**Background**

A rental firm supplies restaurants, hotels and trade fairs with staff and equipment for single events. It wants a wheeled waiter robot in the figure of a waitress, with two trays, a touch screen and a lit face. Staff load it and choose a table; it drives there, greets the guests and returns. Units change hands weekly. Chairs knock them, drinks spill on them, and untrained people move them.

**Goals**

- Carry 15 kg on each of two trays, 30 kg in all.
- Give each tray a flat floor of at least 350 x 170 mm, between 650 and 1,200 mm above the ground.
- Let the trays come off for washing, without tools.
- Drive at 0.7 m/s or more, loaded.
- Run nine hours on a charge, at 24 V and a mean draw of 40 W.
- Climb and hold on a 1:12 ramp, and cross 8 mm door sills, loaded.
- Stop within 0.5 m from full speed on a level floor if power is cut.
- Notice people, chair legs, table edges and downward steps ahead.
- Let one person wheel it away when its battery is flat.

**Constraints**

- Width at most 620 mm; it turns on the spot within a 900 mm circle.
- Height between 1.4 and 1.8 m, so that it is seen over seated guests and stands upright in a van.
- Mass at most 30 kg empty.
- The emergency stop survives a short blow of 300 N.
- It takes the firm's 10 inch touch panel, 218 x 156 x 16 mm, with four M4 threads on a 75 mm square (VESA 75), and its 29.4 V chargers with 5.5 x 2.1 mm plugs.
- Indoor use, dry or freshly mopped floors.
- 150 units a year. Production cost at most 4,500 euros each, and at most 50,000 euros for all tooling.

**Design reasoning**

**What the dining room asks of the machine**

The payload weighs 294 N. A figure that holds its trays in front has that weight about 254 mm ahead of its upright axis, a forward moment of about 75 N m. My mass estimate is 34.3 kg empty, so 64.3 kg (631 N) rolls when loaded. A 1:12 ramp then pulls with 631 x 0.083 = 52 N. Rolling resistance, taken as 2%, adds 13 N.

**1. Put the wheels under the food, not under the figure**

A round base centred on that axis looks natural. With 180 mm of skirt all round, its front casters would touch about 150 mm ahead of the axis. The loaded centre of mass would lie 30 x 254 / 64.3 = 119 mm ahead, leaving 31 mm. At an estimated height of 650 mm, braking at 0.5 m/s² would tip it, and the stopping target needs 0.6.

So the skirt reaches 470 mm forward and only 180 back. The front casters touch 349 mm ahead of the upright axis, an estimated 173 mm beyond the loaded centre of mass. The drive axle stands 180 mm ahead, almost under that centre. The skirt is 554 mm wide, and its rear corners sweep a circle of about 790 mm.

**2. Let the payload press the tyres down**

Sprung drive wheels on a rigid caster base keep the same grip however much is carried. Set to an empty tyre load of 79 N each, they would pull 47 N at friction 0.3; the loaded ramp asks 65 N.

I use rockers instead. Each swing arm has its drive wheel 100 mm behind the pivot and a front caster 69 mm ahead of it, so the tyre takes 69/169 = 41% of the pivot's load. A light spring adds 1.12 N/mm x 23 mm = 26 N at the arm's tail. With that and the drive's own weight, the estimate is 135 N a tyre when loaded. Travel is 10 mm each way at the wheel. The milled aluminium arm is symmetric and serves both sides.

**3. Size each wheel drive for the ramp**

- Needed: 65 N x 0.075 m / 2 = 2.4 N m at each wheel.
- Motor: 0.19 N m x 30 x 0.8 = 4.56 N m, rated as 4.5, at 100 rpm, which is 0.79 m/s on a 150 mm tyre.
- Reducer: rated 12 N m, against a 10 N m peak.
- Bearings: the tyre's centre is 30.5 mm outside the outer bearing, and the two are 10.5 mm apart. The outer one carries 135 x 41 / 10.5 = 527 N, well within a 6903's static rating of about 2,550 N. The gearbox carries torque only.
- Axle: 135 N x 27 mm on a 12 mm section gives about 22 MPa at the step, and under 30 in the wheel's keyseat.

**4. Brakes that fail safe, and a way to lift them**

Spring-applied brakes sit on the motor shafts. Each gives 0.1 x 30 / 0.075 = 40 N at the tyre, so both hold 80 N against the ramp's 52.

They would also lock a dead robot. A quarter-turn knob on the back therefore pulls both release levers by Bowden cables. Its crank goes past dead centre, so the brake springs hold it there. A microswitch in series with the stop button prevents driving with the brakes lifted.

**5. Metal carries the food, not the skin**

A load-bearing shell would need thick walls and would pass every knock to the glasses. A column of 25 x 40 x 1.5 mm steel tube does the work.

- The lower tray lies on two 15 x 20 mm aluminium bars. Each takes 74 N at 227 mm from its front screw; beside that hole 560 mm³ of section modulus is left, so the stress is at most 30 MPa.
- The upper tray could have had bars through the chest, but the arms have to reach it anyway. A 25 x 1.5 mm steel tube in each arm sees 74 N x 255 mm / 614 mm³ = 31 MPa. The same 18.9 N m twists the 5 x 48 mm tongue at the shoulder: 3.2 x 18,900 / (48 x 5²) = 50 MPa in shear.
- The upper column sees 147 N x 246 mm / 2,023 mm³ = 18 MPa. Two 16 mm struts brace the lower one from the front foot tube; alone it would see 36 MPa.

The 30 kg limit decides the thin tubes, the windows in the base plate and the 1.5 mm aluminium decks.

**6. Trays that lift off and stay put**

Each tray is one ABS sheet without holes, so spills stay in it. It rests on 4 mm foam, and two bonded pegs drop into holes with 0.5 mm of play all round.

**7. Large shells without large tools**

Injection moulds for half-metre shells would break the tooling limit. Glass fibre costs hours of handwork for each shell. Vacuum-formed ABS needs only simple tools, so skirt, torso, arms and head are split where they can draw, with 3 degrees of draft on the upright shells. A second panel covers the skirt's front where chairs strike.

**8. Look out through a seam**

The scanner looks through a 14 mm gap between plinth and skirt, 59 mm above the floor, where chair legs and feet are. It can't see tabletops, so range sensors sit under both tray fronts. One more looks down at the floor ahead, and two drop sensors watch for steps. A rubber safety edge round the nose cuts the drives directly.

**9. Back the stop button with metal**

The torso is 2 mm ABS. Behind it, a 3 mm aluminium plate on two steel studs takes the blow. At 300 N it bends with 8.2 N m across a net width of 49.5 mm: about 110 MPa, within the sheet's yield of at least 130. The screen bolts through the chest to a steel VESA plate.

**10. Power and cables**

A 24 V, 15 Ah pack lies on the base plate. The fuse feeds a motor branch, over relay and breaker, and a logic branch. The stop button opens the relay and drops the brakes without software. Motor leads loop up with slack for the rockers. One trunk climbs the column to a plug at the waist.

**Making, at 150 a year**

- Shells, trays, visor: vacuum-formed, routed, drilled in jigs.
- Small sculpted pieces: sintered nylon, without tools. The light guide is printed in resin.
- Plates, decks, brackets: laser-cut, folded where needed.
- Skeleton: sawn tube and laser-cut plates, welded, then drilled or tapped where position matters.
- Swing arms milled; axles, pins, bushes and hubs turned.
- Motors, gearboxes, brakes, casters, scanner, computers, switches and side boxes: bought.

**Assembly and service**

1. Fit the rear casters to the base plate, then the bench-built drives and front casters.
2. Add scanner, pillars, springs, both decks and the lower column; lay and test the harness.
3. Lower the skirt's front over the column; screw on the plinth from below.
4. Fit bars, upper column, neck, chest, screen and arms.
5. Set the brake cables on the torso's back, close it, and add the head.
6. Fit tray supports, slide in the battery, and close the skirt's back and hatch.

Six screws free the skirt's back, and its hatch is unplugged; battery, decks and drives then lie open.

**Check against the brief**

- Payload 2 x 15 kg: met at rest, with at most 36 MPa in bending and 50 in shear in the steel skeleton, against yields of 235 and 136; weld fatigue is to be worked out. The upper tray's sag, estimated at 3.3 mm, is to be tested.
- Tray floors: met, about 409 x 204 mm at the smaller; undersides at 758 and 1,016 mm, upper rim at 1,046.
- Trays off without tools: met.
- Speed: met on level floors, 0.79 m/s; on ramps it is held to 0.4.
- Nine hours: 360 Wh / 40 W = 9.0 h, with no reserve for an ageing pack, so a larger one must be chosen; to be tested.
- Ramp: motor torque and brake force met without ballast, to be worked out again with it. Grip when mopped is tight, for climbing and for holding; to be tested.
- 8 mm sill: within the 10 mm travel, but missed from a standstill: about 220 N on the front casters asks 220 x 0.78 = 172 N of push, and grip gives 270 x 0.3 = 81. A run-up, eased by larger caster wheels, must be worked out; to be tested.
- Power-cut stop: met, 64.3 x 0.79² / (2 x 80) = 0.25 m, plus brake delay, for which 0.3 s is left.
- Sensing: to be tested. At full speed the drop sensors, 81 mm ahead of the front casters, see a step too late; the floor sensor's reach must be worked out for it.
- Moving it when flat: the release knob frees both wheels; the push that the gears then ask is to be tested.
- Width about 556 mm over the skirt's screw heads, turning circle 790 mm, height 1,600 mm: met.
- Mass: missed, 34.3 kg against 30. Question to the buyer, to be settled before release: may it weigh more than 30 kg, ballast included, since on the same wheels a 30 kg robot would be upset by 50 x 30 / 34.3 = 44 N at the shoulder instead of 50?
- Blow on the stop: met by plate and studs; the bought button itself is to be tested.
- Panel and charger: met, with M4 holes on a 75 mm square and a 5.5 x 2.1 mm socket.
- Spills: the trays keep theirs; splashes at the 2.5 mm waist gap are to be tested.
- Cost and tooling: not costed; both must be priced before release. Formed shells, printed small parts and stock switch boxes serve them.

One weak spot I can't accept: empty, a steady sideways push of about 50 N at the shoulder can upset it, onto a guest or a child. Steadiness against a push is missed. Before release, drive wheels and casters must stand further apart, within the 620 mm allowed, with ballast on the base plate, at the cost of mass and ramp pull, for what width alone can't give, and a push test, at a force set by the risk assessment, must prove it.

Weak spots that stay open: down a loaded ramp only 80 - 52 = 28 N is left for stopping, about 0.7 m from full speed, and each kg of ballast takes another 9.81 x 0.083 = 0.8 N, so the controller holds the robot to 0.4 m/s on ramps. It slows before those marked in its map, and wherever the inertial sensor reads a slope of more than 2 degrees. An unmarked ramp it enters at full speed, so until it has slowed there, a power cut can still take the 0.7 m. The floor sensor must learn to find such ramps ahead, or brakes and grip must grow. From 0.4 m/s the loaded robot stops in 64.3 x 0.4² / (2 x 28) = 0.18 m, plus brake delay; the setting is to be worked out again with the ballast. Large dinner plates don't lie flat in the trays; whether they must is a question to the firm.

Still to be worked out for steadiness are the push force, from it the spacing and the mass of the ballast, and the base plate, swing arms, springs, decks, plinth and skirt that have to follow the wheels outward. The model has neither the wider spacing nor the ballast yet.

design.py (build123d, millimetres) builds the pieces and their assembly, and ends with product, the parts list, where each made piece names the folder of its shop programs. Part 1 of 5:

FILE: design.py
"""Restaurant waiter robot: a two-wheel base in a bell skirt, with a steel skeleton that carries two trays, a screen and an LED face."""
import functools
import math
from bisect import bisect
from itertools import accumulate

from build123d import *


def four(x, y):
    return [(x, y), (-x, y), (-x, -y), (x, -y)]


def pair(x, y):
    return [(x, y), (-x, y)]


def moved(places, *centres):
    """A pattern of holes, repeated at each centre."""
    return [(cx + x, cy + y) for cx, cy in centres for x, y in places]


def polar(radius, degrees):
    return radius * math.cos(math.radians(degrees)), radius * math.sin(math.radians(degrees))


# ================================================================ sizes of the skin
DRAFT = math.tan(math.radians(3))
BOND, SEAM = 0.2, 0.18  # glue lines: between a shell and what is bonded to it, and between two halves
SIDES = (1, -1)  # the robot's left is +x, and comes first
FRONT, BACK = Plane.XZ, Plane((0, 0, 0), (-1, 0, 0), (0, 1, 0))  # parting planes: Y is the height, Z the way the shell leaves its tool

PLINTH_LOW, PLINTH_TOP, PLINTH_WALL, PLINTH_DRAFT, PLINTH_EDGE = 18.5, 58, 2.5, 4, 6
FULLNESS, BASE_FULLNESS = 2.4, 3.2
PLINTH_SIZE, PLINTH_OPENING = (266, 459, 169), (232, 421, 131)  # half width, depth to the front, depth to the back
HEM, LEDGE_T, WAIST, SKIRT_WALL, APRON_WALL = 66, 2, 868, 2, 1.6  # the skirt stands on a ledge of the hem ring
# The scanner looks out between plinth and hem. Ahead of it the plinth's rim is cut down to clear its whole window
NOSE_RIM, NOSE_Y = 52, -400
BUMPER_HALF, BUMPER_SECTION, BUMPER_LEAD = 195, [(14, 26), (22, 30), (22, 46), (14, 50)], (-26, 44)  # section: depth from the plinth, height
# The skirt hangs nearly straight at the back and flares to the front, so that the base lies under the trays.
# height, half width, depth to the front, depth to the back, fullness
SKIRT_ROWS = [(20, 277, 470, 180, BASE_FULLNESS), (HEM, 277, 470, 180, BASE_FULLNESS), (166, 276, 455, 180, BASE_FULLNESS), (258, 270, 420, 178, 3.1),
              (381, 253, 353, 173, 2.9), (504, 229, 278, 163, 2.7), (626, 197, 206, 148, 2.5), (737, 168, 147, 129, FULLNESS),
              (798, 149, 121, 115, FULLNESS), (WAIST, 124, 95, 95, FULLNESS), (910, 109, 79, 79, FULLNESS)]
APRON_HEM = [(0, 241), (62, 245), (119, 264), (148, 293), (163, 335), (176, 420), (184, 520), (185, 600), (183, 650), (186, 685), (205, 715)]
APRON_BACK = 18  # the apron wraps round the hips to this depth

TORSO_WALL, TORSO_GAP, WAIST_GAP = 2, 0.5, 2.5  # the torso hangs on the mast, and the skirt stands on the bottom plate
TORSO_ROWS = [(830, 128, 99, 99, FULLNESS), (WAIST, 125, 96, 96, FULLNESS), (900, 123, 94, 93, FULLNESS), (933, 126, 95, 93, 2.4), (970, 135, 99, 95, 2.5),
              (1010, 145, 107, 98, 2.6), (1050, 156, 120, 101, 2.7), (1087, 163, 128, 102, 2.8), (1130, 171, 119, 101, 3), (1180, 176, 99, 95, 3),
              (1215, 176, 81, 84, 3), (1234, 175, 71, 74, 2.9), (1245, 165, 64, 67, 2.7), (1252, 138, 60, 62, 2.5), (1258, 108, 57, 59, 2.3),
              (1266, 82, 56, 57, 2.1), (1279, 66, 55, 55, 2), (1300, 58, 54, 54, 2), (1322, 56, 53, 53, 2), (1360, 54, 51, 51, 2)]
NECKLINE_FRONT = [(122, 1275), (116, 1252), (84, 1206)]  # half outlines of the opening that the neck's yoke fills
NECKLINE_BACK = [(122, 1275), (116, 1252), (84, 1228)]
NECK_LOW, NECK_TOP, NECK_HALF, NECK_WALL, FORMED_EDGE = 1196, 1333, 132, 2, 4
SCREEN_SIZE, SCREEN_GLASS, SCREEN_TILT, VESA = (218, 156, 16), (208, 146), 20, 75  # VESA 75, M4
SCREEN_SEAT = Plane((0, -105, 1141), (1, 0, 0), (0, -math.cos(math.radians(SCREEN_TILT)), math.sin(math.radians(SCREEN_TILT))))
BACK_FLAT, BACK_STUDS, STOP_Z, SWITCH_X, SWITCH_Z, STOP_HOLE, SWITCH_HOLE = 95, (1015, 1150), 1112, 17, 1055, 22.5, 19.2
BACK_HOLES = [(STOP_HOLE, [(0, STOP_Z)]), (SWITCH_HOLE, pair(SWITCH_X, SWITCH_Z)), (5.5, [(0, z) for z in BACK_STUDS])]
COVER_LOW, COVER_TOP, COVER_HALF, MICROPHONE_Z = 908, 1074, (58, 54), 1028
WALL = 2.5  # of printed pieces
SEAM_LAP, BACKING_T = 12, 1.4  # strips behind the seams of arms and head
ARM_STRIP_Z, ARM_STRIPS = 990, {"shoulder": (0, 660), "hand": (661, 1290), "elbow": (1291, 1557)}  # from and to, along the seam, which starts above the elbow and runs up the back

ARM_X, ARM_TURN, ARM_WALL, ARM_LAND, SHOULDER_Z = 207, 10.5, 2, 176.5, 1188
# in the arm's own plane: reach and height of the front edge, the same of the back edge, depth of the outer half, of the inner half, fullness
ARM_ROWS = [(46, 1200, -46, 1200, 35, 62, 2.6), (45, 1160, -45, 1160, 35, 56, 2.6), (42, 1105, -42, 1105, 34, 33, 2.2), (40, 1050, -40, 1046, 33, 28, 2.1),
            (38, 988, -39, 975, 32, 32, 2.1), (40, 958, -41, 912, 33, 38, 2.1), (46, 945, -29, 859, 35, 41, 2.1), (56, 940, 16, 840, 35, 42, 2.1),
            (70, 941, 72, 852, 35, 41, 2.1), (110, 955, 136, 883, 33, 37, 2.1), (168, 980, 194, 919, 30, 32, 2.1), (224, 999, 242, 952, 28, 30, 2.2),
            (264, 1005, 273, 969, 32, 35, 2.6), (304, 1006, 306, 972, 35, 42, 2.8), (345, 1006, 345, 973, 33, 39, 2.8)]
SHOULDER_CAP, FINGERS, LAND_LOW = 41, 36, 1052

HEAD_AT, HEAD_R, HEAD_WALL, HEAD_NOD, CROWN_NOD = (0, -8, 1467), 133, 2, 14, 20
CHIN_RIM, CROWN_RIM, BAND_LOW, BAND_TOP = 66, 100, 73, 113  # from the head's centre: chin and crown lap over the white band
CHIN_CURVE = [(100, 95), (85, 117), (62, 134), (32, 146), (0, 150)]
VISOR_SIZE, VISOR_Z, VISOR_BULGE, VISOR_CORNER, VISOR_WALL, VISOR_LAP, VISOR_BACK = (194, 140), -13, (9, 5), 24, 2, 4, 54
EAR_LAND, EAR_TOP, EAR_R, EAR_FLARE, EAR_HOLE, SPEAKER_D = 129, 147, 55, (64, -17), 56, 50
EYE_X, EYE_Z, EYE_STEP, DOT_D, ROD_D = 52, 20, (11, 8), 8, 6.8
SMILE = [(0, -68), (11, -66), (22, -61), (31, -54)]
DOTS = [(side * EYE_X + k * EYE_STEP[0], EYE_Z - abs(k) * EYE_STEP[1]) for side in (-1, 1) for k in range(-2, 3)] \
    + [(-x, z) for x, z in SMILE[:0:-1]] + SMILE
TIE_WING = [(0, 1307), (49, 1324), (51, 1290), (59, 1258), (40, 1247), (0, 1267)]
TIE_Z, TIE_Y, TIE_THICK, TIE_BAND = 1289, 64, 15, (1277, 1301)
PLEAT, PLEAT_LIFT = (5, 0.2, 38), 0.5  # a cone's two radii and length; its axis lies just ahead of the wing's face, so that the groove is open to its tip

TRAY_WALL, TRAY_HIGH, TRAY_CORNER = 3, 30, 36
UPPER_TRAY, UPPER_TRAY_AT = (468, 250), (0, -253, 1016)  # depths
LOWER_TRAY, LOWER_TRAY_AT = (445, 240), (0, -255, 758)
BOX_SIDE, BOX_DEEP, BOX_PLATE, BOX_SCREWS, BOX_FIXINGS, BOX_AT = 86, 35, 6, 60, 52, (226, -310, 976)  # the 86 x 86 switch box, its plate's screws 60 apart
RANGER, RANGER_SCREWS, UPPER_RANGER_X = (34, 20, 11), pair(11, 0), 200  # two range sensors under the front edge of each tray
FLOOR_TAB, FLOOR_TILT = (36, 30), 42  # a fifth looks down at the floor from a tab of the lower tray's plate
SPOT_X, SPOT_Z, SPOT_D, SPOT_FACE, SPOT_LONG = 42, 726, 14, 157, 16  # the grommets of the lower pair's leads
SPOTS = pair(SPOT_X, SPOT_Z)

# ================================================================ sizes of what the skin hides
CLEAR = {3: 3.4, 4: 4.5, 5: 5.5, 6: 6.6, 10: 10.5}  # clearance holes
CLINCH_HOLE, PILOT = {3: 4.2, 4: 5.4}, 2.3  # PILOT takes a 2.9 tapping screw
DECK_T, STEEL_T, FLOOR_T, PLATE_T, THICK_T = 1.5, 3, 4, 5, 6
EDGE_BREAK = 0.3  # the chamfer on rim and windows of bottom plate, tray plate and tray frame, on both faces

AXLE_Y, DECK_Y = -180, -100  # the drive wheels stand under the centre of mass of the loaded robot
DECK = (0, DECK_Y)

# bottom plate and skirt frame
FLOOR_Z, FLOOR_SIZE = PLINTH_LOW + PLINTH_WALL, (257, 450, 160)
FLOOR_WINDOWS = [((0, -145), (176, 130)), ((0, 0), (150, 80)), ((0, 107), (150, 60)), ((0, -274), (96, 76)),
                 *((place, (46, 146)) for place in pair(127, -118)), *((place, (56, 100)) for place in pair(196, -42))]
FLOOR_TOP, FLOOR_CORNER = FLOOR_Z + FLOOR_T, 2
SIDE_POSTS, FRONT_POSTS, POST_D, POST_TAB = pair(240, -12), pair(36, -392), 12, 24
POSTS, PLINTH_SCREWS = SIDE_POSTS + FRONT_POSTS, pair(34, -440) + pair(194, -325) + pair(42, 146)
HEM_RING_T, HEM_RING_WIDE, RIB_T, RIB_WIDE, RIB_TOP = 10, 16, 10, 12, 835
LUG_HEIGHTS, LUG_SIZE, LUG_LEAN, LUG_BOSS = (130, 470, 800), (20, 20, 10), 5, 11  # lug: along the seam, across it, thickness
CAP_SCREWS, CAP_LAP, CAP_WALL, CAP_WINDOW = [(0, -48), *pair(22, 48)], 20, 2.5, (170, 74, 10)
CAP_HOLE, CAP_SLEEVE, CAP_BORE, CAP_FLOAT, CAP_LIP, CAP_WASHER = 12, (8, 10.5), 9, 2.5, 1.5, (15, 1.2)  # each grommet slides CAP_FLOAT up or down its sleeve
HATCH_SIZE, HATCH_Z, HATCH_LAP, HATCH_SCREWS, HATCH_SEAT, HATCH_PAD, HATCH_FACE, HATCH_T = (180, 110), 180, 10, four(79, 44), 166, (124, 90), 190, 3
CONTACT_SIZE, CONTACT_X, CONTACT_Z, CONTACT_SUNK, JACK_Z = (40, 24, 2), 35, 156, 1, 206
SONARS, BEACON_AT, SONAR_D, SONAR_LONG = pair(42, JACK_Z), (0, CONTACT_Z), 14, 20
HATCH_PLUG, HATCH_PLUG_SCREWS, HATCH_BOSS = (48, 14, 12), pair(19, HATCH_Z + 1), (7, 9)

# Each swing arm is a rocker, with a drive wheel behind its pivot and a front caster ahead of it: all six wheels keep to the floor, and the tyres take their share of the load.
# wheel drives and their suspension, measured from the axle
WHEEL_D, TRACK, TYRE_WIDE, TYRE_BORE = 150, 410, 32, 126
WHEEL_SLOT, SLOT_X = (42, 130), 205  # open to the plate's edge, so that the wheel draws off its axle
AXLE_Z, RATIO, TRAVEL = WHEEL_D / 2, 30, 10
PIVOT_Y, SPRING_Y, SWING_IN, SWING_T = -100, 55, 155, 25
SWING_R, SWING_BEAM, SWING_NOSE, SWING_TAIL, SWING_SLOT = 30, 13, (26, 22), (70, 10), (-53, 36, 14)  # beam, nose and tail: half sizes
NOSE_SCREWS, NOSE_TAP = (PIVOT_Y - 17, PIVOT_Y + 17), 15
SWING_X = SWING_IN + SWING_T / 2
SWING = round(math.degrees(math.asin(TRAVEL / -PIVOT_Y)), 1)
BEARING, BEARING_GAP, LIP_BORE = (17, 30, 7), 3.5, 26  # 6903-2RS
INNER_SPACER, OUTER_SPACER = (21, BEARING[0] + 0.2), (BEARING[1] - 0.1, LIP_BORE)
GEAR_PILOT, GEAR_SCREWS, GEAR_SINK = 2, [polar(21, a) for a in (45, 135, 225, 315)], (8, 4.5)
BEARINGS_AT = (GEAR_PILOT + BEARING_GAP, GEAR_PILOT + 2 * BEARING_GAP + BEARING[2])  # from the swing arm's inner face
SEAT_DEEP = BEARINGS_AT[1] + BEARING[2]
HUB_BORE, HUB_WEB, HUB_RIM, HUB_NOSE, HUB_BOSS, HUB_LIP, HUB_HOLES = 12, 7, 3.5, (21, 3), 30, (130, 2), (6, 80, 25)
HUB_TYRE = TRACK / 2 - TYRE_WIDE / 2 - SWING_IN - SEAT_DEEP  # where the tyre begins, from the hub's nose
HUB_LONG = HUB_TYRE - HUB_LIP[1] + HUB_WEB
AXLE_COLLAR, AXLE_SEAT, AXLE_END, AXLE_BORE, AXLE_TAP, AXLE_RELIEF = (21, 3), 17.01, 11.98, (10, 15.5, 13), 11, (16.4, 2)
CHIP_ROOM = (13.2, 2.5)  # the groove that the keyway runs out in
AXLE_AT = BEARINGS_AT[0] - AXLE_COLLAR[1]
AXLE_STEP, AXLE_LONG = SEAT_DEEP - AXLE_AT - 0.2, SEAT_DEEP + HUB_LONG - AXLE_AT - 0.5
WHEEL_KEY, GEAR_KEY = (4, 12, 2.5, 1.8), (3, 12, 1.8, 1.4)  # DIN 6885: width, length, depth in the shaft, depth in the hub
WHEEL_KEY_AT, GEAR_KEY_AT = SEAT_DEEP + HUB_LONG / 2, 9.5
GEARBOX, MOTOR, BRAKE, ENCODER = (52, 55), (57, 55), (50, 21), (36, 16)  # diameter, length
MOTOR_SCREWS, MOTOR_FLANGE = four(23.57, 23.57), 5  # NEMA 23
BRAKE_SCREWS, ENCODER_SCREWS = [polar(21.5, a) for a in (0, 120, 240)], [polar(14.5, a) for a in (0, 180)]
MOTOR_AT = -GEARBOX[1]
BRAKE_AT = MOTOR_AT - MOTOR[1]
ENCODER_AT = BRAKE_AT - BRAKE[1]
LEVER_PIVOT, LEVER_SIZE, LEVER_EYE, LEVER_LUG = (30, -15), (36, 6, 4), 32, 3  # the brake's release lever, and the lug for its cable's sheath
LEVER_SWING, KNOB_TURN = 16, 90  # a quarter turn draws each cable in by 8.6
BUSH_BORE, BUSH_D, BUSH_LONG, BUSH_FLANGE = 10, 14.04, 10, (20, 2)
ANGLE_WIDE, ANGLE_FOOT, ANGLE_EYE, ANGLE_HOLES, ANGLE_GAP = 42, 28, 13, (19, 13), SWING_T / 2 + BUSH_FLANGE[1] + 0.2
PIN_D, PIN_LONG, PIN_THREAD, PIN_HEAD, PIN_EDGE, PIN_WASHER = 9.94, 2 * (ANGLE_GAP + STEEL_T), (6, 13), (14, 5), 0.3, (17, 3)
SPRING_WIRE, SPRING_D, SPRING_COILS, SPRING_FREE, SPRING_FITTED = 1.6, 22, 7, 88, 65  # 1.1 N/mm and 26 N: it adds to the empty robot's grip
SEAT_D, SEAT_T, SPIGOT, SEAT_STUD = 24, 3, (18, 6), (6, 12)
GUIDE_D, GUIDE_THREAD, COLLAR_T, BUMP_BUFFER, DROOP_BUFFER = 12, 32, 6, (12, 8), (15, 10)
NOD_BUFFER = (20, 35)  # soft, 12 N/mm: the arm's tail meets it after 2 degrees, and it damps a nod in braking
SPRING_Z = AXLE_Z + SWING_TAIL[1] + SEAT_T
BUMP_Z = SPRING_Z + SPIGOT[1] + TRAVEL * (SPRING_Y - PIVOT_Y) / -PIVOT_Y

# casters, battery and scanner
FRONT_CASTERS, REAR_CASTERS, BRIDGE_TURN = pair(110, -369), pair(168, 90), -30  # each bridge lies along the plate's edge
CASTER_HIGH, CASTER_STEM = 70, 10
# height, wheel's diameter and width, trail, length of the stem
REAR_CASTER, FRONT_CASTER = (CASTER_HIGH, 50, 20, 15, 15), (AXLE_Z + SWING_NOSE[1], 75, 24, 20, 25)
CASTER_ARM_T, CASTER_ARM_EYE, FRONT_ROOM, ROCK_SHIFT = 8, 38, (128, 122), (2, 4)  # room in the bottom plate and in the plinth; rocking moves the wheel to the back
CASTER_ROOM, BRIDGE_SPAN, BRIDGE_WIDE, BRIDGE_LONG, BRIDGE_CORNER = 88, 92, 54, 146, 19
BRIDGE_HOLES = [(x, y) for x in (-63, 63) for y in (-1, -17)]
BATTERY, BATTERY_Y, BATTERY_MAT, BATTERY_PAD = (180, 100, 80), 0, 1, (80, 12, 4)
BATTERY_TOP = FLOOR_TOP + BATTERY_MAT + BATTERY[2]
BATTERY_PLAY, BATTERY_SOCKET, CLIP_Y, SETTING = 0.1, (18, 9, 8), BATTERY_Y - 15, 3  # clips and straps are set against the battery in slots
STRAP_T, STRAP_SIZE, STRAP_HOLES, CLIP_SIZE, CLIP_HOLES = 2, (90, 22, 17), [(-22, 14), (22, 14)], (50, 21, 22), [(-16, 13), (16, 13)]
SCANNER_Y, SCANNER_SIDE, SCANNER_SCREWS, SCANNER_BEAM, SCANNER_WINDOW = -425, 39, four(14, 14), 25.5, (35, 10)
LEVELLER, MOUNT_SCREWS = (10, 4), [*pair(25.5, -7), (0, 27)]  # the mount is levelled by three screws, each through a squeezed silicone spacer
MOUNT_Z = FLOOR_TOP + LEVELLER[1]
MOUNT_T = (NOSE_RIM + HEM) / 2 - SCANNER_BEAM - MOUNT_Z
DROP_SENSORS, DROP_SIZE, DROP_LENS, DROP_SCREW = pair(62, -430), (29, 14, 12.5), 8, 16  # the screw lies inward of the lens

# decks and what stands on them
PILLARS, PILLAR_AF, LOWER_PILLAR, UPPER_PILLAR, PILLAR_STUD, PILLAR_TAP = moved(four(112, 125), DECK), 17, 150, 115, 12, 16
MIDDLE_DECK, TOP_DECK, DECK_EDGE = (366, 296), (270, 276), 18
MIDDLE_Z = FLOOR_TOP + LOWER_PILLAR
TOP_Z = MIDDLE_Z + DECK_T + UPPER_PILLAR
GROMMET_HOLE, MIDDLE_GROMMETS, TOP_GROMMETS = 28, moved([*pair(62, 0), (56, 122)], DECK), moved([(-40, 88), (-40, -88)], DECK)
MIDDLE_WINDOWS, TOP_WINDOWS = [(place, (32, 120)) for place in pair(136, DECK_Y - 35)], [((72, DECK_Y + 82), (90, 40)), ((-96, DECK_Y + 70), (50, 60))]
DRIVER_SIZE, DRIVERS, DRIVER_SCREWS = (96, 60, 26), pair(56, DECK_Y - 66), [(-43, 0), (43, 0)]
BOARD_T, BASE_BOARD, BASE_BOARD_AT, BASE_BOARD_SCREWS, STANDOFF = 1.6, (120, 80), (-40, DECK_Y + 62), four(55, 35), 10
RAIL_LONG, RAIL_AT, RAIL_SCREWS, RAIL_HIGH = 104, (76, DECK_Y + 62), [(-46, 0), (46, 0)], 7.5  # EN 60715 rail, 35 x 7.5
RAIL_UNITS = {"terminals": (45, 12), "fuse": (60, 18), "relay": (80, 22), "breaker": (100, 18)}  # place along x, width
COMPUTER_SIZE, COMPUTER_AT, COMPUTER_SCREWS = (100, 110, 38), (72, DECK_Y - 22), [(0, -61), (0, 61)]
CONVERTER_SIZE, CONVERTER_AT, CONVERTER_SCREWS = (74, 58, 30), (-72, DECK_Y - 16), [(0, -35), (0, 35)]
# the middle of each plug on the base board
PLUGS = {"supply": (51, 16), "relay": (51, 1), "converter": (51, -14), "left driver": (38, -33), "left brake": (21, -33), "right driver": (-4, -33),
         "right brake": (-22, -33), "nose": (-39, -33), "left ranger": (-52, -14), "right ranger": (-52, 2), "hatch": (-52, 19), "charge": (-38, 33), "trunk": (0, 30), "usb": (-12, 4)}

# skeleton
TUBE, MAST_DEEP, TUBE_WALL, TUBE_R, VENT, HEAD_ROOM = 25, 40, 1.5, 3, 10, 12
MAST_Y, MAST_FRONT = (TUBE - MAST_DEEP) / 2, TUBE / 2 - MAST_DEEP
FOOT_Z, CROSS_LONG = TOP_Z + DECK_T, 256
STRUT_D, STRUT_WALL, STRUT_FOOT_X, STRUT_HEAD, STRUT_VENT = 16, 1, 90, (42, -37), 6  # two struts brace the mast from the front foot tube
WAIST_PLATE_Z, WAIST_PLATE, MAST_FOOT, MAST_SCREWS = 871, (70, 116), 70, four(25, 25)
TRAY_PLATE_T, LOWER_PLATE, PLATE_WINDOW = 2, (390, 186), (90, 100)
CUSHION_T, CUSHION_EDGE, PEG_X, PEG_D, PEG_T, PEG_PLAY = 4, 2, 176, 20, 8, 1
BAR_SECTION, BAR_X, BAR_SPAN, BAR_ROOT, BAR_SCREWS = (15, 20), 72, (-348, 40), (-28, 28), (-182, -328)
BAR_PLATE, BAR_EAR, BAR_TAP = (-49, 22), (20, 78), 12
BAR_Z = LOWER_TRAY_AT[2] - CUSHION_T - TRAY_PLATE_T - BAR_SECTION[1]
BAR_WINDOW, SEAL_Y, SEAL_LONG = (BAR_SECTION[0] + 4, BAR_SECTION[1] + 4, 3.5), -118, 30
# The arm's tongue lies behind the shoulder plate; lengths run inward from the arm's flange.
SHOULDER_T, SHOULDER_FLANGE, ARMHOLE, TONGUE, SHOULDER_PLATE, SHOULDER_FORK = 5, 72, 52, (48, 48), (8, 78, 56), 56
SHOULDER_SCREWS = moved(four(8, 15), (-26, 0))
SHOULDER_PIN, DOWEL_D, PIN_SLOT, SHOULDER_LEAD, LEAD_HOLE = (-40, 0), 5, 5.3, (-17, 0), 12  # a 4-way plug, 8 over its corners, passes the bush
SHOULDER_FACE = ARM_LAND + ARM_WALL + 0.1
ARM_TUBE, ARM_TUBE_WALL, ARM_BEND, ELBOW, FOREARM_RISE = 25, 1.5, 75, (-SHOULDER_T / 2, 865), 25.5  # reach and height in the arm's own plane
TONGUE_OUT = ARM_X - ELBOW[0] * math.sin(math.radians(ARM_TURN)) - ARM_TUBE / 2 - SHOULDER_FACE  # through the flange to the tube
HAND_PAD, HAND_PAD_Z, HAND_FORK, HAND_SCREWS, HAND_SIDE, HAND_SPACER, HAND_LEAD = (100, 40), 982, (18, 46), (285, 337), 12, 16, (311, 990)
FOREARM = Vector(polar(1, FOREARM_RISE))
WRIST = Vector(ELBOW) + FOREARM * (HAND_PAD_Z + PLATE_T / 2 - ELBOW[1]) / FOREARM.Y  # the hand pad's bend; its fork's root and tips lie HAND_FORK behind it
ARM_TUBE_PATH = [(ELBOW[0], SHOULDER_Z + TONGUE[1] / 2), ELBOW, tuple(WRIST - FOREARM * HAND_FORK[0])[:2]]
HAND_HOLE, HAND_WASHER, SPACER_HOLE = 9, (20, 1.25), HAND_SPACER + 3  # each hand may lie 2.5 off its place under the frame
FRAME_T, FRAME_SIZE, FRAME_WINDOW, CHEEK_WIDE, CHEEK_LOW = 3, (412, 192), (120, 124), 78, 962
FRAME_Z = UPPER_TRAY_AT[2] - CUSHION_T - FRAME_T
SCREEN_PLATE, SCREEN_SPACER, GASKET, CHEST_SCREWS = (92, 102), (10, 5), (104, 88), [*pair(36, 0), (0, 36)]
SOCKET_AT, SOCKET_WINDOW, SOCKET_DEEP = (0, -31), (54, 26, 6), 9  # the screen's plugs pass chest and plate here
SOCKETS = {"network": (-13, (16, 14)), "supply": (4, (9, 9)), "sound": (17, (6, 16))}  # place along x, size
STUD_D, SWITCH_PLATE = 12, (72, 160)
# The release knob is a stock wing-knob cam lock. Its crank draws both brake cables, and stops past their dead centre. Places are measured from its axis
KNOB_BARREL, KNOB_FLATS, KNOB_PLUG, KNOB_SQUARE, KNOB_PLAY = (19, 16), 16, (12, 16.3), (7, 3.8), 0.2  # 19 mm cam lock: double-D barrel, 7 mm square drive
CRANK_T, CRANK_HUB, CRANK_EYE, CRANK_THROW, CRANK_START, CRANK_NOSE = 4, 8, 6, 12.5, 15, (14, 4)  # hub and eye: radii; nose: reach and radius
CRANK_PIN, CRANK_WASHER = (5.5, 20, 6, 8.5, 2.4), (12, 1)  # DIN 923 M4: shoulder and its length, length of the thread, head and its height
SHELF_AT, SHELF_SIZE, CABLE_DEPTHS = (4, -60), (22, 41), (22, 34)  # the shelf carries the cables' adjusters; depths from the switch plate
ADJUSTER_THREAD, ADJUSTER_HEAD, ADJUSTER_SOCKET, ADJUSTER_MOUTH, ADJUSTER_NUT = 25, (7, 9), (4.2, 7), -47, 2.5
V3_BODY, V3_HOLES, V3_ROLLER, V3_ROLLER_D = (15.9, 27.8, 10.3), [(5.15, 11.1), (-5.15, -11.1)], (12.45, -9), 4.8  # V3 microswitch; its roller is pressed 0.7 past the click
V3_HINGE, V3_SWING, V3_TAB, SWITCH_EAR = (9.4, 8), 6.5, (4.8, 10, 0.5), (46, 38)
STRIP_SPAN, STRIP_LAPS, STRIP_T, STRIP_EARS, STRIP_SCREW_Y, STRIP_BOSS = (888, 1152), (14, 8), 3, (905, 1090), 52, (11, 9)  # laps: under the front, under the back
NECK_PLATE, NECK_SCREWS, NECK_LEAD, NECK_NOTCH = 84, [polar(35, a) for a in (5, 175, 270)], ((0, 27), 16), (30, 26)
NECK_PLATE_Z = NECK_TOP - NECK_WALL - PLATE_T
CONNECTOR, CONNECTOR_Z, CONNECTOR_SCREWS, CONNECTOR_PAD = (30, 50, 16), 925, [(0, -19), (0, 19)], (18, 50)
COVER_POSTS, COVER_POST_D, COVER_SPACER, PAD_ARM = pair(28, 942), 12, 100, (72, 16)
TRUNK_CLIP, TRUNK_CLIPS, BARB = (19, 13, 14), (530, 640), 0.3
MICROPHONE_HOLE, MICROPHONE_SEAT = 36, 102
FACE_BOARD, FACE_DEPTH, FACE_SCREWS, FACE_PLUG, GUIDE_GAP = [(80, 30), (80, -34), (56, -34), (42, -75)], 84, [(-48, -26), (0, -26), (48, -26)], (0, 8), 3
CROWN_SCREW, CROWN_BOSS, PAINT_T = (55, 20), (14, 7), 0.05  # screw: degrees above the ears, and behind them


# ================================================================ sculpted surfaces
def blend(rows, count):
    """Rows at even steps, on curves that pass through the given ones and never overshoot them."""
    steps = [math.dist(a[:-1], b[:-1]) for a, b in zip(rows, rows[1:])]
    rates = [[(v - u) / h for u, v in zip(a, b)] for a, b, h in zip(rows, rows[1:], steps)]
    slopes = [rates[0], *([2 * p * q / (p + q) if p * q > 0 else 0 for p, q in zip(a, b)] for a, b in zip(rates, rates[1:])), rates[-1]]
    out = []
    for i in range(count):
        s, k = i * sum(steps) / (count - 1), 0
        while k < len(steps) - 1 and s > steps[k]:
            s, k = s - steps[k], k + 1
        t, h = s / steps[k], steps[k]
        out.append(tuple((1 + 2 * t) * (1 - t) ** 2 * a + t * (1 - t) ** 2 * h * p + t * t * (3 - 2 * t) * b + t * t * (t - 1) * h * q
                         for a, b, p, q in zip(rows[k], rows[k + 1], slopes[k], slopes[k + 1])))
    return tuple(out)


def upright(rows):
    """Rows of a body that is symmetric about its middle, in the form that the arms' rows have."""
    return [(half, z, -half, z, *rest) for z, half, *rest in rows]


def dome(row, reach):
    """Rows that close the end at row, over reach; the tip comes first."""
    ax, ay, bx, by, first, second, n = row
    cx, cy, out = (ax + bx) / 2, (ay + by) / 2, []
    for f in (0.18, 0.32, 0.46, 0.6, 0.73, 0.84, 0.93, 0.98):
        dx, dy = (way * (1 - f ** n) ** (1 / n) for way in reach)
        out.append((cx + (ax - cx) * f + dx, cy + (ay - cy) * f + dy, cx + (bx - cx) * f + dx, cy + (by - cy) * f + dy, first * f, second * f, n))
    return out


def arch(row, half, count, draft=DRAFT):
    """Points at even steps along an arch across the parting plane. Fullness 2 is an ellipse, 4 nearly square; the legs lean by the draft."""
    ax, ay, bx, by, depth, n = *row[:4], row[4 + half], row[6]
    middle, span = Vector(ax + bx, ay + by, 0) / 2, Vector(ax - bx, ay - by, 0) / 2
    lean, turns = draft * depth / span.length, [k * math.pi / 240 for k in range(241)]
    rise = [math.sin(t) ** (2 / n) if 0 < k < 240 else 0 for k, t in enumerate(turns)]
    fine = [((1 - lean * r) * span.length * math.copysign(abs(math.cos(t)) ** (2 / n), math.cos(t)), depth * r) for t, r in zip(turns, rise)]
    run = [0, *accumulate(math.dist(a, b) for a, b in zip(fine, fine[1:]))]
    points = []
    for k in range(count):
        s = run[-1] * k / (count - 1)
        i = min(bisect(run, s), len(run) - 1) - 1
        across, up = (a + (b - a) * (s - run[i]) / (run[i + 1] - run[i]) for a, b in zip(fine[i], fine[i + 1]))
        points.append(middle + span.normalized() * across + Vector(0, 0, up))
    return points


@functools.cache
def hump(rows, half, inset=0.0, below=5.0, across=19):
    """The solid under one half's arches, its skin moved in by inset. It runs on below the parting plane."""
    grid, up, wires = [arch(row, half, across) for row in rows], Vector(0, 0, 1), []
    for i, ring in enumerate(grid):
        before, after = grid[max(i - 1, 0)], grid[min(i + 1, len(grid) - 1)]
        inward = (ring[-1] - ring[0]).normalized()
        legs = [(inward * DRAFT + up).normalized(), (inward * DRAFT - up).normalized()]
        ways = [legs[0], *(b - a for a, b in zip(ring, ring[2:])), legs[1]]
        hand = math.copysign(inset, (after[0] - before[0]).cross(legs[0]).dot(inward)) * math.copysign(1, inset)
        points = [p + (b - a).cross(way).normalized() * hand for p, a, b, way in zip(ring, before, after, ways)]
        if i in (0, len(grid) - 1):
            square = inward.cross(up)
            level = sum(p.dot(square) for p in points) / across
            points = [p + square * (level - p.dot(square)) for p in points]
        step = (points[1] - points[0]).length
        curve = Edge.make_spline(points, [leg * step for leg in legs], parameters=list(range(across)), scale=False)
        toes = [p - leg * ((p.Z + below) / leg.Z) for p, leg in zip((points[0], points[-1]), legs)]
        wires.append(Wire([Edge.make_line(toes[0], points[0]), curve, Edge.make_line(points[-1], toes[1]), Edge.make_line(toes[1], toes[0])]))
    return Solid.make_loft(wires)


def rings(rows, inset, across=19):
    """For each row of an upright body, the points round both halves, moved in by inset."""
    grid = [[Vector(p.X, -p.Z, p.Y) for p in arch(row, 0, across)[:-1]] + [Vector(-p.X, p.Z, p.Y) for p in arch(row, 1, across)[:-1]] for row in rows]
    return [[p + (ring[(j + 1) % len(ring)] - ring[j - 1]).cross(grid[min(i + 1, len(grid) - 1)][j] - grid[max(i - 1, 0)][j]).normalized() * inset
             for j, p in enumerate(ring)] for i, ring in enumerate(grid)]


def loop(points):
    return Wire([Edge.make_spline(points, periodic=True, parameters=list(range(len(points) + 1)))])


@functools.cache
def trunk(rows, inset, low, high):
    """Both halves of an upright body as one solid between two heights, its skin moved in by inset."""
    first = max(i for i, row in enumerate(rows) if row[1] < low - 5)
    last = min(i for i, row in enumerate(rows) if row[1] > high + 5)
    grid = rings(rows, inset)[first:last + 1]
    for i in (0, -1):
        grid[i] = [Vector(p.X, p.Y, rows[(first, last)[i]][1]) for p in grid[i]]
    solid = Solid.make_loft([loop(ring) for ring in grid])
    return solid.split(Plane.XY.offset(low)).split(Plane.XY.offset(high), Keep.BOTTOM)


def oval(half, front, back, z=0.0):
    """The outline of the base, as a face at height z."""
    row = (half, 0, -half, 0, front, back, BASE_FULLNESS)
    return Face(loop([Vector(-way * p.X, way * p.Z, z) for way, side, count in ((-1, 0, 27), (1, 1, 19)) for p in arch(row, side, count)[:-1]]))


def both_sides(half):
    """A closed outline from its right half."""
    return [*half, *((-x, y) for x, y in half[::-1] if x)]


SKIRT = blend(upright(SKIRT_ROWS), 30)
TORSO = blend(upright(TORSO_ROWS), 56)
ARM = blend(dome(ARM_ROWS[0], (0, SHOULDER_CAP)) + ARM_ROWS + dome(ARM_ROWS[-1], (FINGERS, 0))[::-1], 64)
ARM_WAY = Vector(-math.sin(math.radians(ARM_TURN)), -math.cos(math.radians(ARM_TURN)), 0)
ARM_PLANE = Plane((ARM_X, 0, 0), ARM_WAY, ARM_WAY.cross(Vector(0, 0, 1)))  # of the arm at +x: X forward, Y up, Z inward
PAST = 500  # deeper than any shell
LOW, HIGH = (Align.CENTER, Align.CENTER, Align.MIN), (Align.CENTER, Align.CENTER, Align.MAX)


# ================================================================ plinth and skirt
def plinth_body(inset=0.0, past=0.0):
    """The plinth upside down, as it lies on its tool: a drafted oval with a round edge."""
    high, lean, edge = PLINTH_TOP - PLINTH_LOW, math.tan(math.radians(PLINTH_DRAFT)), PLINTH_EDGE - inset
    corner = [(edge * (1 - math.cos(a)), high - PLINTH_EDGE + edge * math.sin(a)) for a in (k * math.pi / 10 for k in range(6))]
    sections = [oval(*(half - inset - step - lean * min(z, corner[0][1]) for half in PLINTH_SIZE), z) for step, z in [(0, -past), *corner]]
    with BuildPart() as body:
        loft(sections[:2])
        loft(sections[1:])
    return body.part


def plinth_opening():
    with BuildSketch() as opening:
        add(oval(*PLINTH_OPENING))
        with Locations(*REAR_CASTERS):
            Circle(CASTER_ROOM / 2 + 2)
        with Locations(*moved(FRONT_CASTERS, (0, ROCK_SHIFT[1]))):
            Circle(FRONT_ROOM[1] / 2)
        with Locations(*pair(SLOT_X, AXLE_Y)):
            RectangleRounded(*WHEEL_SLOT, 6)
        with Locations(*pair(SWING_X, AXLE_Y + PIVOT_Y / 2)):
            RectangleRounded(2 * (ANGLE_GAP + ANGLE_HOLES[0] + 6), ANGLE_WIDE - PIVOT_Y, 6)  # room for the tips of the pivot angles' screws
        x, y = BRIDGE_HOLES[-2]
        with Locations(*[Location((place.position.X, place.position.Y), place.orientation.Z) for place in BRIDGES]):
            with Locations(*pair(x, y - BRIDGE_WIDE / 4)):
                SlotCenterToCenter(BRIDGE_WIDE / 2, 12, 90)  # room for the tips of the bridges' screws
    return opening.sketch


def make_plinth():
    with BuildPart() as plinth:
        add(plinth_body())
        add(plinth_body(PLINTH_WALL, 3), mode=Mode.SUBTRACT)
        extrude(plinth_opening(), 60, mode=Mode.SUBTRACT)
        with Locations(*SIDE_POSTS):
            Hole(CLEAR[5] / 2)
        with Locations(*PLINTH_SCREWS):
            Hole(CLEAR[4] / 2)
        with Locations(*DROP_SENSORS):
            Hole(DROP_LENS / 2 + 2)
        with Locations((0, NOSE_Y, 0)):
            Box(2 * PLINTH_SIZE[0], PLINTH_SIZE[1], PLINTH_TOP - NOSE_RIM, align=(Align.CENTER, Align.MAX, Align.MIN), mode=Mode.SUBTRACT)
        with Locations(BUMPER_HOLE):
            Hole(2.5, 20)
    return plinth.part


BUMPER_HOLE = Plane((-BUMPER_LEAD[0], -PLINTH_SIZE[1], PLINTH_TOP - BUMPER_LEAD[1]), z_dir=(0, -1, 0))


def make_bumper():
    """A rubber safety edge, bonded round the plinth's nose; it stands out beyond the hem."""
    def outlines(section):
        return [oval(*(half + out - math.tan(math.radians(PLINTH_DRAFT)) * (PLINTH_TOP - z) for half in PLINTH_SIZE), z) for out, z in section]

    with BuildPart() as bumper:
        loft(outlines(BUMPER_SECTION), ruled=True)
        loft(outlines([(BOND, PLINTH_LOW), (BOND, PLINTH_TOP)]), mode=Mode.SUBTRACT)
        Box(2 * BUMPER_HALF, PAST, PLINTH_TOP, align=(Align.CENTER, Align.MAX, Align.MIN), mode=Mode.INTERSECT)
    return bumper.part


@functools.cache
def skirt_shell(half, outer, inner, low=HEM + LEDGE_T + BOND / 2, high=WAIST, back=SEAM / 2):
    """A layer of the skirt's front (0) or back (1) between two insets and two heights."""
    with BuildPart() as shell:
        add(hump(SKIRT, half, outer))
        add(hump(SKIRT, half, inner, 8), mode=Mode.SUBTRACT)
        with Locations((0, (low + high) / 2, back)):
            Box(700, high - low, PAST, align=LOW, mode=Mode.INTERSECT)
    return shell.part


def bar_windows():
    with BuildSketch() as windows:
        with Locations(*[(side * BAR_X, BAR_Z + BAR_SECTION[1] / 2) for side in (-1, 1)]):
            RectangleRounded(*BAR_WINDOW)
    return windows.sketch


def make_skirt_front():
    with BuildPart() as skirt:
        add(skirt_shell(0, 0, SKIRT_WALL))
        extrude(bar_windows(), 300, mode=Mode.SUBTRACT)
        with Locations(*SPOTS):
            Hole(SPOT_D / 2)
    return skirt.part


def hatch_outline(grow=0):
    with BuildSketch() as outline:
        with Locations((0, HATCH_Z)):
            RectangleRounded(HATCH_SIZE[0] + 2 * grow, HATCH_SIZE[1] + 2 * grow, 10 + grow)
    return outline.sketch


LUG_SEAT = Location((0, (RIB_T + LUG_SIZE[1]) / 2, 0), (-LUG_LEAN, 0, 0))


@functools.cache
def lug_places():
    """The lugs on the back half's inside, in its own frame: each lies on a rib, with Z outward."""
    places, depth = [], LUG_SEAT.position.Y
    for side in (-1, 1):
        for z in LUG_HEIGHTS:
            point, normal = hump(SKIRT, 1, SKIRT_WALL + BOND).find_intersection_points(Axis((side * 400, z, depth), (-side, 0, 0)))[0]
            out = Vector(normal.X, normal.Y, 0).normalized()
            places.append(Plane((point.X, point.Y, 0), Vector(0, 0, 1).cross(out), out).location)
    return places


def make_skirt_back():
    """Six screws hold it; with it off, the battery, the decks and the drives lie open."""
    with BuildPart() as skirt:
        add(skirt_shell(1, 0, SKIRT_WALL))
        extrude(hatch_outline(), 320, mode=Mode.SUBTRACT)
        with Locations(*[place * LUG_SEAT for place in lug_places()]):
            Cylinder(CLEAR[5] / 2, 8, mode=Mode.SUBTRACT)
    return skirt.part


def apron_outline():
    hem = [(-x, z) for x, z in APRON_HEM[:0:-1]] + APRON_HEM
    with BuildSketch() as outline:
        with BuildLine():
            Spline(*hem)
            Polyline(hem[-1], (hem[-1][0], WAIST + 20), (hem[0][0], WAIST + 20), hem[0])
        make_face()
    return outline.sketch


def make_apron():
    """A raised panel that doubles the skirt where the tray bars and leads pass, and where chairs knock it."""
    with BuildPart() as apron:
        add(skirt_shell(0, -BOND - APRON_WALL, -BOND, APRON_HEM[0][1] - 20, WAIST, APRON_BACK))
        extrude(apron_outline(), PAST, dir=(0, 0, 1), mode=Mode.INTERSECT)
        extrude(bar_windows(), 300, mode=Mode.SUBTRACT)
        with Locations(*SPOTS):
            Hole(SPOT_D / 2)
    return apron.part


# ================================================================ torso and neck
def torso_body(half, inset=0.0, below=5.0):
    """Front (0) or back (1) of the torso, with its flat for the screen or for the switches."""
    flat = FRONT.to_local_coords(SCREEN_SEAT.origin), FRONT.to_local_coords(SCREEN_SEAT.z_dir)
    seat = Plane(flat[0], z_dir=flat[1]) if half == 0 else Plane.XY.offset(BACK_FLAT)
    return hump(TORSO, half, inset, below).split(seat.offset(-inset), Keep.BOTTOM)


def neckline(half):
    with BuildSketch() as opening:
        Polygon(*both_sides((NECKLINE_FRONT, NECKLINE_BACK)[half])[::-1], align=None)
        fillet(opening.vertices().filter_by_position(Axis.Y, 0, NECKLINE_FRONT[0][1] - 1), 14)
    return opening.sketch


def torso_shell(half):
    with BuildPart() as shell:
        add(torso_body(half))
        add(torso_body(half, TORSO_WALL, 8), mode=Mode.SUBTRACT)
        with Locations((0, WAIST + WAIST_GAP, SEAM / 2)):
            Box(400, NECKLINE_FRONT[0][1] - WAIST - 7, 200, align=(Align.CENTER, Align.MIN, Align.MIN), mode=Mode.INTERSECT)
        extrude(neckline(half), 200, dir=(0, 0, 1), mode=Mode.SUBTRACT)
        for side in (-1, 1):
            with Locations(Plane((side * 160, SHOULDER_Z, 0), z_dir=(side, 0, 0))):
                Cylinder(ARMHOLE / 2, 30, align=LOW, mode=Mode.SUBTRACT)
    return shell.part


SCREEN_ON_FRONT = Plane(FRONT.location.inverse() * SCREEN_SEAT.location)


def socket_window():
    """The opening behind the screen's sockets, as the router sees it."""
    (wide, high, corner), middle = SOCKET_WINDOW, SCREEN_ON_FRONT.from_local_coords(SOCKET_AT)
    with BuildSketch() as window:
        with Locations((middle.X, middle.Y)):
            RectangleRounded(wide, high, corner)
    return window.sketch


def make_torso_front():
    """Three screws behind the screen hold it to the screen plate, and the chest cover's two spacers hold it to the mast."""
    with BuildPart() as torso:
        add(torso_shell(0))
        with Locations(SCREEN_ON_FRONT):
            with Locations(*four(VESA / 2, VESA / 2)):
                Hole(SCREEN_SPACER[0] / 2 + 0.5, 8)
            with Locations(*CHEST_SCREWS):
                Hole(CLEAR[4] / 2, 8)
        extrude(socket_window(), PAST, mode=Mode.SUBTRACT)
        with Locations((0, MICROPHONE_Z, MICROPHONE_SEAT)):
            Hole(MICROPHONE_HOLE / 2)
        with Locations(*COVER_POSTS):
            Hole(COVER_POST_D / 2 + 1)
    return torso.part


@functools.cache
def strip_seats(side):
    """Where the back's screws bear on its skin at one side, behind the arm; Z points outward."""
    seats = []
    for z in STRIP_EARS:
        point, normal = hump(TORSO, 1).find_intersection_points(Axis((-side * 400, z, STRIP_SCREW_Y), (side, 0, 0)))[0]
        seats.append(Plane(BACK.location * Plane(point, z_dir=normal).location))
    return seats


def make_torso_back():
    with BuildPart() as torso:
        add(torso_shell(1))
        for d, places in BACK_HOLES:
            with Locations(*places):
                Hole(d / 2)
        with Locations(*[BACK.location.inverse() * seat.location for side in SIDES for seat in strip_seats(side)]):
            Cylinder(CLEAR[5] / 2, 8, mode=Mode.SUBTRACT)
    return torso.part


INSERT_SUNK = TORSO_WALL + 3 * BOND


def strip_outline():
    (low, high), (front, back) = STRIP_SPAN, STRIP_LAPS
    with BuildSketch(Plane.YZ) as outline:
        with Locations(((back - front) / 2, (low + high) / 2)):
            RectangleRounded(front + back, high - low, 4)
        with Locations(*[(STRIP_SCREW_Y / 2, z) for z in STRIP_EARS]):
            SlotCenterToCenter(STRIP_SCREW_Y - 2, 20)
    return outline.sketch


def strip_half(half, inset):
    """What lies under the torso's front (0) or back (1)."""
    plane = (FRONT, BACK)[half]
    with BuildPart() as lap:
        extrude(strip_outline(), PAST)
        split(bisect_by=plane)
        add(plane.location * hump(TORSO, half, inset), mode=Mode.INTERSECT)
        add(plane.location * hump(TORSO, half, inset + STRIP_T, 8), mode=Mode.SUBTRACT)
    return lap.part


@functools.cache
def make_left_seam_strip():
    """Bonded behind the front's side edge: the back laps over it, and is screwed to its two ears."""
    with BuildPart() as seam:
        add([strip_half(0, TORSO_WALL + BOND), strip_half(1, TORSO_WALL + 2 * BOND)])
        with Locations(*[seat.offset(-INSERT_SUNK) for seat in strip_seats(1)]):
            Cylinder(STRIP_BOSS[0] / 2, STRIP_BOSS[1], align=HIGH)
            Hole(2.5, STRIP_BOSS[1] + 1)  # M4 heat-set inserts
            Cylinder(2.5, 2, align=LOW, mode=Mode.SUBTRACT)
    return seam.part


def make_right_seam_strip():
    return flipped(make_left_seam_strip())


COVER_BOSS = COVER_SPACER - TUBE / 2

def make_chest_cover():
    """It carries the microphone behind a grille. Its two bosses pass through the chest, and two spacers tie them to the mast."""
    with BuildPart() as behind:
        add(torso_body(0, -BOND, 8))
        with Locations((0, MICROPHONE_Z, MICROPHONE_SEAT)):
            Cylinder(MICROPHONE_HOLE / 2 - 2, 30, align=LOW, mode=Mode.SUBTRACT)
    with BuildPart() as cover:
        add(torso_body(0, -BOND - WALL))
        add(behind.part, mode=Mode.SUBTRACT)
        with BuildSketch(Plane.XY.offset(40)) as outline:
            Polygon(*both_sides([(COVER_HALF[0], COVER_LOW), (COVER_HALF[1], COVER_TOP)]), align=None)
            fillet(outline.vertices(), 5)
        extrude(amount=120, mode=Mode.INTERSECT)
        with Locations((0, MICROPHONE_Z, MICROPHONE_SEAT)):
            Cylinder(11, 7, align=LOW, mode=Mode.SUBTRACT)
        with BuildSketch(Plane.XY.offset(MICROPHONE_SEAT)):
            with Locations((0, MICROPHONE_Z)):
                with GridLocations(1, 4.5, 1, 3):
                    SlotOverall(18, 2.5)
        extrude(amount=30, mode=Mode.SUBTRACT)
        for x, z in COVER_POSTS:
            skin = torso_body(0, -BOND - WALL / 2).find_intersection_points(Axis((x, z, PAST), (0, 0, -1)))[0][0].Z
            with Locations((x, z, COVER_BOSS)):
                Cylinder(COVER_POST_D / 2, skin - COVER_BOSS, align=LOW)
                Cylinder(2.5, 7, align=LOW, mode=Mode.SUBTRACT)  # M4 heat-set insert
    return cover.part


def neck_body(inset, low, high):
    with BuildPart() as body:
        add(trunk(TORSO, inset, low, high))
        with Locations(SCREEN_SEAT.offset(-inset)):
            Box(300, 200, 40, align=LOW, mode=Mode.SUBTRACT)
    return body.part


def neck_cone(inset, low):
    """The neck with its flat top and rounded edge, moved in by inset."""
    with BuildPart() as cone:
        add(neck_body(TORSO_WALL + TORSO_GAP + inset, low, NECK_TOP - inset))
        fillet(cone.faces().sort_by(Axis.Z)[-1].edges(), FORMED_EDGE - inset)
    return cone.part


NECK_HOLES = [(CLEAR[5], NECK_SCREWS), (NECK_LEAD[1] + 1, [NECK_LEAD[0]])]


def make_neck():
    """Neck and yoke in one: it hangs on the neck plate, and the torso's halves close over its rim."""
    with BuildPart() as neck:
        add(neck_cone(0, NECK_LOW))
        add(neck_cone(NECK_WALL, NECK_LOW - 2), mode=Mode.SUBTRACT)
        Box(2 * NECK_HALF, 300, NECK_TOP + 10, align=LOW, mode=Mode.INTERSECT)
        for d, places in NECK_HOLES:
            with Locations(*[(x, y, NECK_TOP) for x, y in places]):
                Hole(d / 2, 6)
    return neck.part


def make_bow_tie():
    skin = TORSO_WALL + TORSO_GAP - BOND
    with BuildPart() as tie:
        with BuildSketch(FRONT.offset(TIE_Y)) as wings:
            Polygon(*both_sides(TIE_WING)[::-1], align=None)
            fillet(wings.vertices(), 7)
        extrude(amount=TIE_THICK)
        fillet(tie.faces().sort_by(Axis.Y)[0].edges(), 6)
        for side in SIDES:
            with Locations(Plane((0, -TIE_Y - TIE_THICK - PLEAT_LIFT, TIE_Z), (0, -1, 0), (side, 0, 0))):
                Cone(*PLEAT, align=LOW, mode=Mode.SUBTRACT)
        with Locations((0, -TIE_Y - TIE_THICK + 4, TIE_Z)):
            Sphere(10)
        extrude(FRONT.offset(TIE_Y) * offset(wings.sketch_local, -7, mode=Mode.PRIVATE), TIE_THICK - 7, dir=(0, -1, 0), mode=Mode.SUBTRACT)
        add(trunk(TORSO, skin - 3, *TIE_BAND))
        with Locations((0, -TIE_Y + 2, TIE_Z)):
            Box(24, 24, 18)
        add(trunk(TORSO, skin, TIE_BAND[0] - 2, TIE_BAND[1] + 2), mode=Mode.SUBTRACT)
        with Locations((0, -6, TIE_Z)):
            Box(200, 100, 100, align=(Align.CENTER, Align.MIN, Align.CENTER), mode=Mode.SUBTRACT)
    return tie.part


# ================================================================ arms
LANDING = Plane(ARM_PLANE.location.inverse() * Plane((ARM_LAND, 0, SHOULDER_Z), (0, -1, 0), (-1, 0, 0)).location)


def arm_body(half, inset=0.0, below=5.0):
    """Outer (0) or inner (1) half of an arm; the inner one has a flat that lies against the torso."""
    with BuildPart() as body:
        add(hump(ARM, half, inset, below, 13))
        if half:
            with Locations(LANDING.offset(-inset)):
                Box(160, 2 * (SHOULDER_Z - LAND_LOW), 60, align=LOW, mode=Mode.SUBTRACT)
            fillet(body.faces().filter_by(LANDING)[0].edges(), ARM_WALL + 1.5 - inset)
    return body.part


@functools.cache
def arm_shell(half):
    with BuildPart() as shell:
        add(arm_body(half))
        add(arm_body(half, ARM_WALL, 8), mode=Mode.SUBTRACT)
        split(bisect_by=Plane.XY.offset(SEAM / 2))
        if half:
            with Locations(LANDING):
                Hole(ARMHOLE / 2, 5)
        else:
            with Locations(*[Plane((reach, FRAME_Z, HAND_SIDE), z_dir=(0, 1, 0)) for reach in HAND_SCREWS]):
                Hole(SPACER_HOLE / 2, 14)
            with Locations(HAND_LEAD):
                Hole(LEAD_HOLE / 2)
    return shell.part


def flipped(part):
    with BuildPart() as twin:
        add(part)
        mirror(about=Plane.YZ, mode=Mode.REPLACE)
    return twin.part


def make_left_arm_inner():
    return arm_shell(1)


def make_left_arm_outer():
    return flipped(arm_shell(0))


def make_right_arm_inner():
    return flipped(arm_shell(1))


def make_right_arm_outer():
    return arm_shell(0)


def strip_section(point, way):
    """The section of a strip that lies behind an arm's seam at one point, a glue line off both halves."""
    inward, skin = way.cross(Vector(0, 0, 1)), []
    gap = BOND * (3.5 if point.Y > ARM[2][1] else 1.7)  # it clears the corner under the shoulder's flat top
    for z in (SEAM_LAP * k / 2 for k in range(-2, 3)):
        hits = hump(ARM, int(z > 0), ARM_WALL, 5.0, 13).find_intersection_points(Axis(point + Vector(0, 0, abs(z)), inward))
        hit = min((hit for hit, _ in hits), key=lambda hit: (hit - point).length)
        skin.append(Vector(hit.X, hit.Y, z) + inward * gap)
    back = [p + inward * BACKING_T for p in skin[::-1]]
    outside, inside = (Edge.make_spline(points, parameters=list(range(len(points)))) for points in (skin, back))
    return Face(Wire([outside, Edge.make_line(skin[-1], back[0]), inside, Edge.make_line(back[-1], skin[0])]))


@functools.cache
def arm_strip(name):
    """Three strips run all round an arm's seam: they line its halves up, and are bonded to both."""
    edges = [Vector(row[2:4]) for row in ARM[::-1]] + [Vector(row[:2]) for row in ARM]
    first = next(k for k, edge in enumerate(edges) if edge.X < 0 and edge.Y > ARM_STRIP_Z)
    seam, (start, end) = Edge.make_spline(edges[first:] + edges[:first], periodic=True), ARM_STRIPS[name]
    count = 2 * (end - start) // SEAM_LAP
    shares = [0.3 * k / count + 0.7 * math.sin(math.pi / 2 * k / count) ** 2 for k in range(count + 1)]  # closer together at the ends
    spots = [(start + (end - start) * share) / seam.length for share in shares]
    with BuildPart() as backing:
        loft([strip_section(seam @ spot, seam % spot) for spot in spots])
        if name == "hand":
            with Locations(*[Plane((reach, FRAME_Z, -HAND_SIDE), z_dir=(0, 1, 0)) for reach in HAND_SCREWS]):
                Hole(SPACER_HOLE / 2, 14)
    return backing.part


def make_left_shoulder_strip():
    return arm_strip("shoulder")


def make_left_elbow_strip():
    return arm_strip("elbow")


def make_left_hand_strip():
    return arm_strip("hand")


def make_right_shoulder_strip():
    return flipped(arm_strip("shoulder"))


def make_right_elbow_strip():
    return flipped(arm_strip("elbow"))


def make_right_hand_strip():
    return flipped(arm_strip("hand"))


# ================================================================ head, about its centre
NOD, CROWN = Plane(Rot(HEAD_NOD, 0, 0)), Plane(Rot(CROWN_NOD, 0, 0))
FACE, NAPE = (Plane(NOD.location * plane.location) for plane in (FRONT, BACK))  # the band's halves part behind the ear pods
CHIN = Plane(NOD.origin, NOD.x_dir, -NOD.z_dir)
CHIN_FLOOR = Plane(CHIN.location.inverse() * Pos(0, -HEAD_AT[1], NECK_TOP - HEAD_AT[2]))  # the neck's top, as the chin sees it
BAND_R = HEAD_R - HEAD_WALL - BOND
VISOR_R = BAND_R - HEAD_WALL - BOND


def girth(radius, z):
    return math.sqrt(radius ** 2 - z ** 2)


def chin_body(inset=0.0, past=0.0):
    """The bowl upside down, as it lies on its tool: a ball where it laps over the band, then an egg with a flat on the neck."""
    radius = HEAD_R - inset
    rim, middle, lap = (Vector(girth(radius, z), z) for z in (CHIN_RIM - past, CHIN_RIM + 2, BAND_LOW))
    curve = [p - p.normalized() * inset for p in map(Vector, CHIN_CURVE)]
    with BuildPart() as body:
        with BuildSketch(Plane.XZ):
            with BuildLine():
                ThreePointArc(rim, middle, lap)
                Spline(lap, *curve, tangents=[(-lap.Y, lap.X), (-1, 0)])
                Polyline(curve[-1], (0, rim.Y), rim)
            make_face()
        revolve(axis=Axis.Z)
        split(bisect_by=CHIN_FLOOR.offset(inset))
        fillet(body.faces().filter_by(CHIN_FLOOR)[0].edges(), FORMED_EDGE - inset)
    return body.part


def make_chin():
    """The head's lower bowl, screwed to the neck plate."""
    with BuildPart() as chin:
        add(chin_body())
        add(chin_body(HEAD_WALL, 3), mode=Mode.SUBTRACT)
        for d, places in NECK_HOLES:
            with Locations(CHIN_FLOOR):
                with Locations(*places):
                    Hole(d / 2, 6)
    return chin.part


def visor_outline():
    """Its sizes are those seen from the front; the opening is cut the way the shell leaves its tool."""
    def on_face(x, z):
        return tuple(FACE.to_local_coords(Vector(x, -girth(BAND_R, math.hypot(x, z + VISOR_Z)), z + VISOR_Z)))[:2]

    (w, h), (side, top) = (v / 2 for v in VISOR_SIZE), VISOR_BULGE
    corners, middles = ([on_face(*p) for p in points] for points in (four(w - side, h - top), [(0, h), (-w, 0), (0, -h), (w, 0)]))
    with BuildSketch() as outline:
        with BuildLine():
            for k in range(4):
                ThreePointArc(corners[k], middles[k], corners[(k + 1) % 4])
        make_face()
        fillet(outline.vertices(), VISOR_CORNER)
    return outline.sketch


def crown_screw(side):
    """The seat of a screw that runs through crown and band into a boss."""
    out, up = polar(1, CROWN_SCREW[0])
    way = NOD.from_local_coords((side * polar(out, CROWN_SCREW[1])[0], polar(out, CROWN_SCREW[1])[1], up))
    return Plane(way * HEAD_R, z_dir=way)


def ear_plane(side):
    return Plane((side * EAR_LAND, 0, 0), (0, 0, 1), (side, 0, 0))


def band_dome(inset=0.0, below=5.0):
    """Half a ball, which runs out in the draft."""
    radius, lean = BAND_R - inset, math.degrees(math.atan(DRAFT))
    knee = polar(radius, lean)
    with BuildPart() as body:
        with BuildSketch(Plane.XZ):
            with BuildLine():
                CenterArc((0, 0), radius, lean, 90 - lean)
                Polyline((0, radius), (0, -below), (knee[0] + DRAFT * (knee[1] + below), -below), knee)
            make_face()
        revolve(axis=Axis.Z)
    return body.part


def band_half():
    with BuildPart() as shell:
        add(band_dome())
        add(band_dome(HEAD_WALL, 8), mode=Mode.SUBTRACT)
        with Locations((0, -BAND_LOW, SEAM / 2)):
            Box(PAST, BAND_LOW + BAND_TOP, PAST, align=(Align.CENTER, Align.MIN, Align.MIN), mode=Mode.INTERSECT)
        with Locations(Plane.YZ):
            Hole(EAR_HOLE / 2)
    return shell.part


def make_head_front():
    with BuildPart() as shell:
        add(band_half())
        extrude(visor_outline(), HEAD_R, dir=(0, 0, 1), mode=Mode.SUBTRACT)
    return shell.part
